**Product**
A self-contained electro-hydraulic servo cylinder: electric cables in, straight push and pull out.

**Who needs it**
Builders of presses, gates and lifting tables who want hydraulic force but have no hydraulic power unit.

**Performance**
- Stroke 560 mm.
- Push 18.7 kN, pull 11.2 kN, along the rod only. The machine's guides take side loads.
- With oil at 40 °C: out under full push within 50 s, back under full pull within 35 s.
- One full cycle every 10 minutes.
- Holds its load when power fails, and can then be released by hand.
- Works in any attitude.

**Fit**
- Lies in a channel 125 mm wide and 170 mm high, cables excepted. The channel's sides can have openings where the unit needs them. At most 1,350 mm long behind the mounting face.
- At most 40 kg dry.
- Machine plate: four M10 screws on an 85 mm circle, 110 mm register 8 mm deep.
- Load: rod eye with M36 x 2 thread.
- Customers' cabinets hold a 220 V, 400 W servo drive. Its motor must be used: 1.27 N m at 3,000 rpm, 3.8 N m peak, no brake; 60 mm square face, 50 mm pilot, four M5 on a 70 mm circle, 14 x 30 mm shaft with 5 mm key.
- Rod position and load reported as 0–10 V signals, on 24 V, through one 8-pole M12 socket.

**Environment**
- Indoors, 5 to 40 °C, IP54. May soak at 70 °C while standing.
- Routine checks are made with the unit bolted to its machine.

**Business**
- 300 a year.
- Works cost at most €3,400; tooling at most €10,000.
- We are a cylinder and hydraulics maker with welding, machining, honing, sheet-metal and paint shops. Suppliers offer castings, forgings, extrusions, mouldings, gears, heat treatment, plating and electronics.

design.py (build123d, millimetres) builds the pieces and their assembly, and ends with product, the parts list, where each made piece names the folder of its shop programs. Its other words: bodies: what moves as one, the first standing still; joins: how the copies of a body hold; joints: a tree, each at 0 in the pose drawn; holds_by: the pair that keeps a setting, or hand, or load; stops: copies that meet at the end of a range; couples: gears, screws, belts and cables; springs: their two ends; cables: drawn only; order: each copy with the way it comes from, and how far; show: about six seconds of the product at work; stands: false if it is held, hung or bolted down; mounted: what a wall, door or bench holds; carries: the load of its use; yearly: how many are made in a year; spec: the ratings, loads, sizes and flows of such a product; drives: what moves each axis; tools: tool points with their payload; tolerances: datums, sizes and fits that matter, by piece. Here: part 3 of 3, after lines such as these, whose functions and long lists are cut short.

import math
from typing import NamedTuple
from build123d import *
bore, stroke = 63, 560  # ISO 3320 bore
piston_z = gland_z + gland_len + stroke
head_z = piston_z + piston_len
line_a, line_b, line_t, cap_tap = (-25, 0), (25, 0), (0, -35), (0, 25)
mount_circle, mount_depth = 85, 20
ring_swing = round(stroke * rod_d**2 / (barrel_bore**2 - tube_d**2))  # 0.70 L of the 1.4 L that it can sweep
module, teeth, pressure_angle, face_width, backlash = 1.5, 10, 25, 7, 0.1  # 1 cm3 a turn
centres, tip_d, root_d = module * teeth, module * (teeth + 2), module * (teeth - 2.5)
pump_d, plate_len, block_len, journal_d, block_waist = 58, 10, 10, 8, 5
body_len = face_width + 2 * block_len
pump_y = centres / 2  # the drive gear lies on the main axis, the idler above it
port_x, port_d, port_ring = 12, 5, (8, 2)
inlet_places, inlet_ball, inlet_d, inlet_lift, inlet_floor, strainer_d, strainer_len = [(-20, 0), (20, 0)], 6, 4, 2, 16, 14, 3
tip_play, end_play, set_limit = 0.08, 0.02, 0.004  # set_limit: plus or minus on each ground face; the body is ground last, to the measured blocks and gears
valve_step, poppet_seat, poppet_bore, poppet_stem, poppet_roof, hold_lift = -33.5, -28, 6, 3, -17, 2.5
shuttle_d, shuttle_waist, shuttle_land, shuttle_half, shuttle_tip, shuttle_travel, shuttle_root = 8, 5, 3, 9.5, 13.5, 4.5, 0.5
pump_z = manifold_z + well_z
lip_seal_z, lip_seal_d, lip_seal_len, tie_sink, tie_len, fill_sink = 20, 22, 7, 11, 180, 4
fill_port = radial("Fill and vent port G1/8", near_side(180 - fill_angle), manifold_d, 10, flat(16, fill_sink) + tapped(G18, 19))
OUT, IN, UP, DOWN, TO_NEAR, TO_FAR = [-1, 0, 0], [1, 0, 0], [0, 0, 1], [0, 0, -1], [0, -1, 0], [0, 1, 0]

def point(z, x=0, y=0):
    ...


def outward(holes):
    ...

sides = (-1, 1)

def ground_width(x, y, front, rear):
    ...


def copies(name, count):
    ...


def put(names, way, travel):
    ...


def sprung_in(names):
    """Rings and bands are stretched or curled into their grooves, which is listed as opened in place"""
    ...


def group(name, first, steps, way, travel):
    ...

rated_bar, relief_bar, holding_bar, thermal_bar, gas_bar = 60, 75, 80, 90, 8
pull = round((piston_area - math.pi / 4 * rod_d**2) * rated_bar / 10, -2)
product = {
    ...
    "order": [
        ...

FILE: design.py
        *group("manifold", "Manifold-1", [
            put("Shuttle-1", TO_FAR, 72), put("Valve plug washer-1", TO_FAR, 10), put("Valve plug-1", TO_FAR, 40),
            *[step for k, way in ((1, TO_NEAR), (2, TO_FAR)) for step in (
                put(f"Holding valve washer-{k}", way, 10),
                *group(f"holding {k}", f"Holding valve-{k}, Holding poppet-{k}", [sprung_in(f"Seat O-ring-{k}, Pilot O-ring-{k}")], way, 62),
                *group(f"release {k}", f"Release valve-{k}", [sprung_in(f"Release O-ring-{k}")], way, 46),
                *group(f"relief {k}", f"Relief valve-{k}", [sprung_in(f"Relief O-ring-{k}")], DOWN, 45))],
            put("Taper plug-2", TO_FAR, 12), put("Fill plug-1, Safety valve-1", DOWN, 18),
            put(copies("Pump dowel", 2), IN, 45),
            *group("port cover", "Port cover-1", [put(copies("Port O-ring", 2), OUT, 5), put("Pump seal-1", IN, 5)], IN, 45),
            put("Pump body-1", IN, 36), put("Bearing block-1", IN, 36), put("Drive gear-1", IN, 36), put("Idler gear-1", IN, 56), put("Bearing block-2", IN, 48),
            put(copies("Inlet spring", 2), IN, 22), put(copies("Inlet ball", 2), IN, 12),
            *group("drive cover", "Drive cover-1", [put("Pump seal-2", OUT, 5), put(copies("Strainer", 2), IN, 5)], IN, 38),
            put(copies("Pump screw", 4), IN, 60),
            put("Transducer washer-2", OUT, 5), put("Pressure transducer-2", OUT, 12)], IN, 32),
        *group("end cover", "End cover-1", [sprung_in("Cover O-ring-1"), put("Shaft seal-1", IN, 15), sprung_in("Seal circlip-1"), put("Fill plug-2", outward(fill_port), 15)], IN, 55),
        put(copies("Tie screw", 4), IN, tie_len + 15),
        {"group": "board", "steps": [{"put": ["Junction board-1"]}, put("Signal socket-1", TO_FAR, 5), put(copies("Sensor plug", 3), TO_NEAR, 5)]},
        *group("service cap", "Service cap-1", [
            sprung_in("Cap O-ring-1"), put(copies("Board spacer", 2), TO_NEAR, 5), put("@board", TO_NEAR, 20), put(copies("Board screw", 2), TO_NEAR, 15), put("Socket nut-1", TO_FAR, 14)], TO_FAR, 32),
        put(copies("Cap screw", 4), TO_FAR, 20),
        put("Cross piece-1", IN, 10), put("Bell housing-1", IN, 22),
        *group("motor", "Motor flange-1, Motor case-1, Motor rotor-1", [put("Motor V-ring-1", OUT, 32), put("Key-1", UP, 8), put("Coupling hub-1", OUT, 25)], IN, 40),
        put(copies("Motor screw", 4), IN, 105),
        put("Hub set screw-1", UP, 25), put("Hub set screw-2", TO_NEAR, 25), put("Screw plug-2, Weep vent-2", UP, 16), put("Screw plug-3, Weep vent-1", TO_NEAR, 16), put("Weep vent-3", TO_FAR, 16),
        put("Banjo washer-1, Banjo washer-3", UP, 6),
        *group("pipe", "Pipe-1", [step for k, way in ((1, OUT), (2, IN)) for step in (
            put(f"Union nut-{k}", way, 22), put(f"Cutting ring-{k}", way, 18), put(f"Banjo-{k}", way, 12))], UP, 20),
        put("Banjo washer-2, Banjo washer-4", UP, 6), put("Front banjo bolt-1, Rear banjo bolt-1", UP, 58),
    ],
    "show": [
        {"move": {"shuttle": shuttle_travel, "holding A": hold_lift, "holding B": hold_lift, "inlet B": inlet_lift, "pump": 90}, "seconds": 0.3},
        {"move": {"stroke": stroke, "compensator": ring_swing, "pump": 1530}, "seconds": 3},
        {"move": {"shuttle": -shuttle_travel, "inlet B": 0, "pump": 1440}, "seconds": 0.5},
        {"move": {"stroke": 0, "compensator": 0, "pump": 0}, "seconds": 2},
        {"move": {"shuttle": 0, "holding A": 0, "holding B": 0}, "seconds": 0.3},
    ],
    "tolerances": {
        "Pump body": ground_width(0, pump_d / 2 - 4, 0, body_len),
        "Bearing block": ground_width(0, pump_y + centres / 2, 0, block_len),
        **{gear: ground_width((journal_d + root_d) / 4, 0, end_play / 2, face_width - end_play / 2) for gear in ("Drive gear", "Idler gear")},
    },
    "stands": False,
    "mounted": ["Gland-1"],  # the machine that uses it is screwed to the gland's face
    "spec": {
        "grams": 35000,
        "volts": 220, "watts": 400, "ip": 54,
        "mates": [["Rod end-1", "M36x2"], ["Gland-1", f"PCD {mount_circle}"]],
        "flows": [
            {"of": "oil", "bar": relief_bar, "in": point(pump_z - 2, -port_x, pump_y), "out": point(head_z + 3, *line_a), "open": {"holding A": hold_lift}, "shut": {"holding A": 0}, "bore": 3},
            {"of": "oil", "bar": relief_bar, "in": point(pump_z - 2, port_x, pump_y), "out": point(piston_z - 20, 26), "open": {"holding B": hold_lift}, "shut": {"holding B": 0}, "bore": 3},
            *[{"of": "oil", "bar": gas_bar, "in": point(pump_z - 2, side * port_x, pump_y), "out": point(pump_z + 10, 0, -30),
               "open": {"shuttle": side * shuttle_travel}, "shut": {"shuttle": -side * shuttle_travel}, "bore": 3} for side in sides],
            {"of": "oil", "bar": gas_bar, "in": point(head_z - 20, 0, -41), "out": point(pump_z + 10, 0, -30), "bore": 4},
        ],
        "loads": [{"in": "Cylinder tube-1", "bar": thermal_bar}, {"in": "Pipe-1", "bar": thermal_bar}, {"in": "Barrel-1", "bar": gas_bar}, {"on": "Rod end-1", "newtons": pull, "way": OUT}],
    },
}
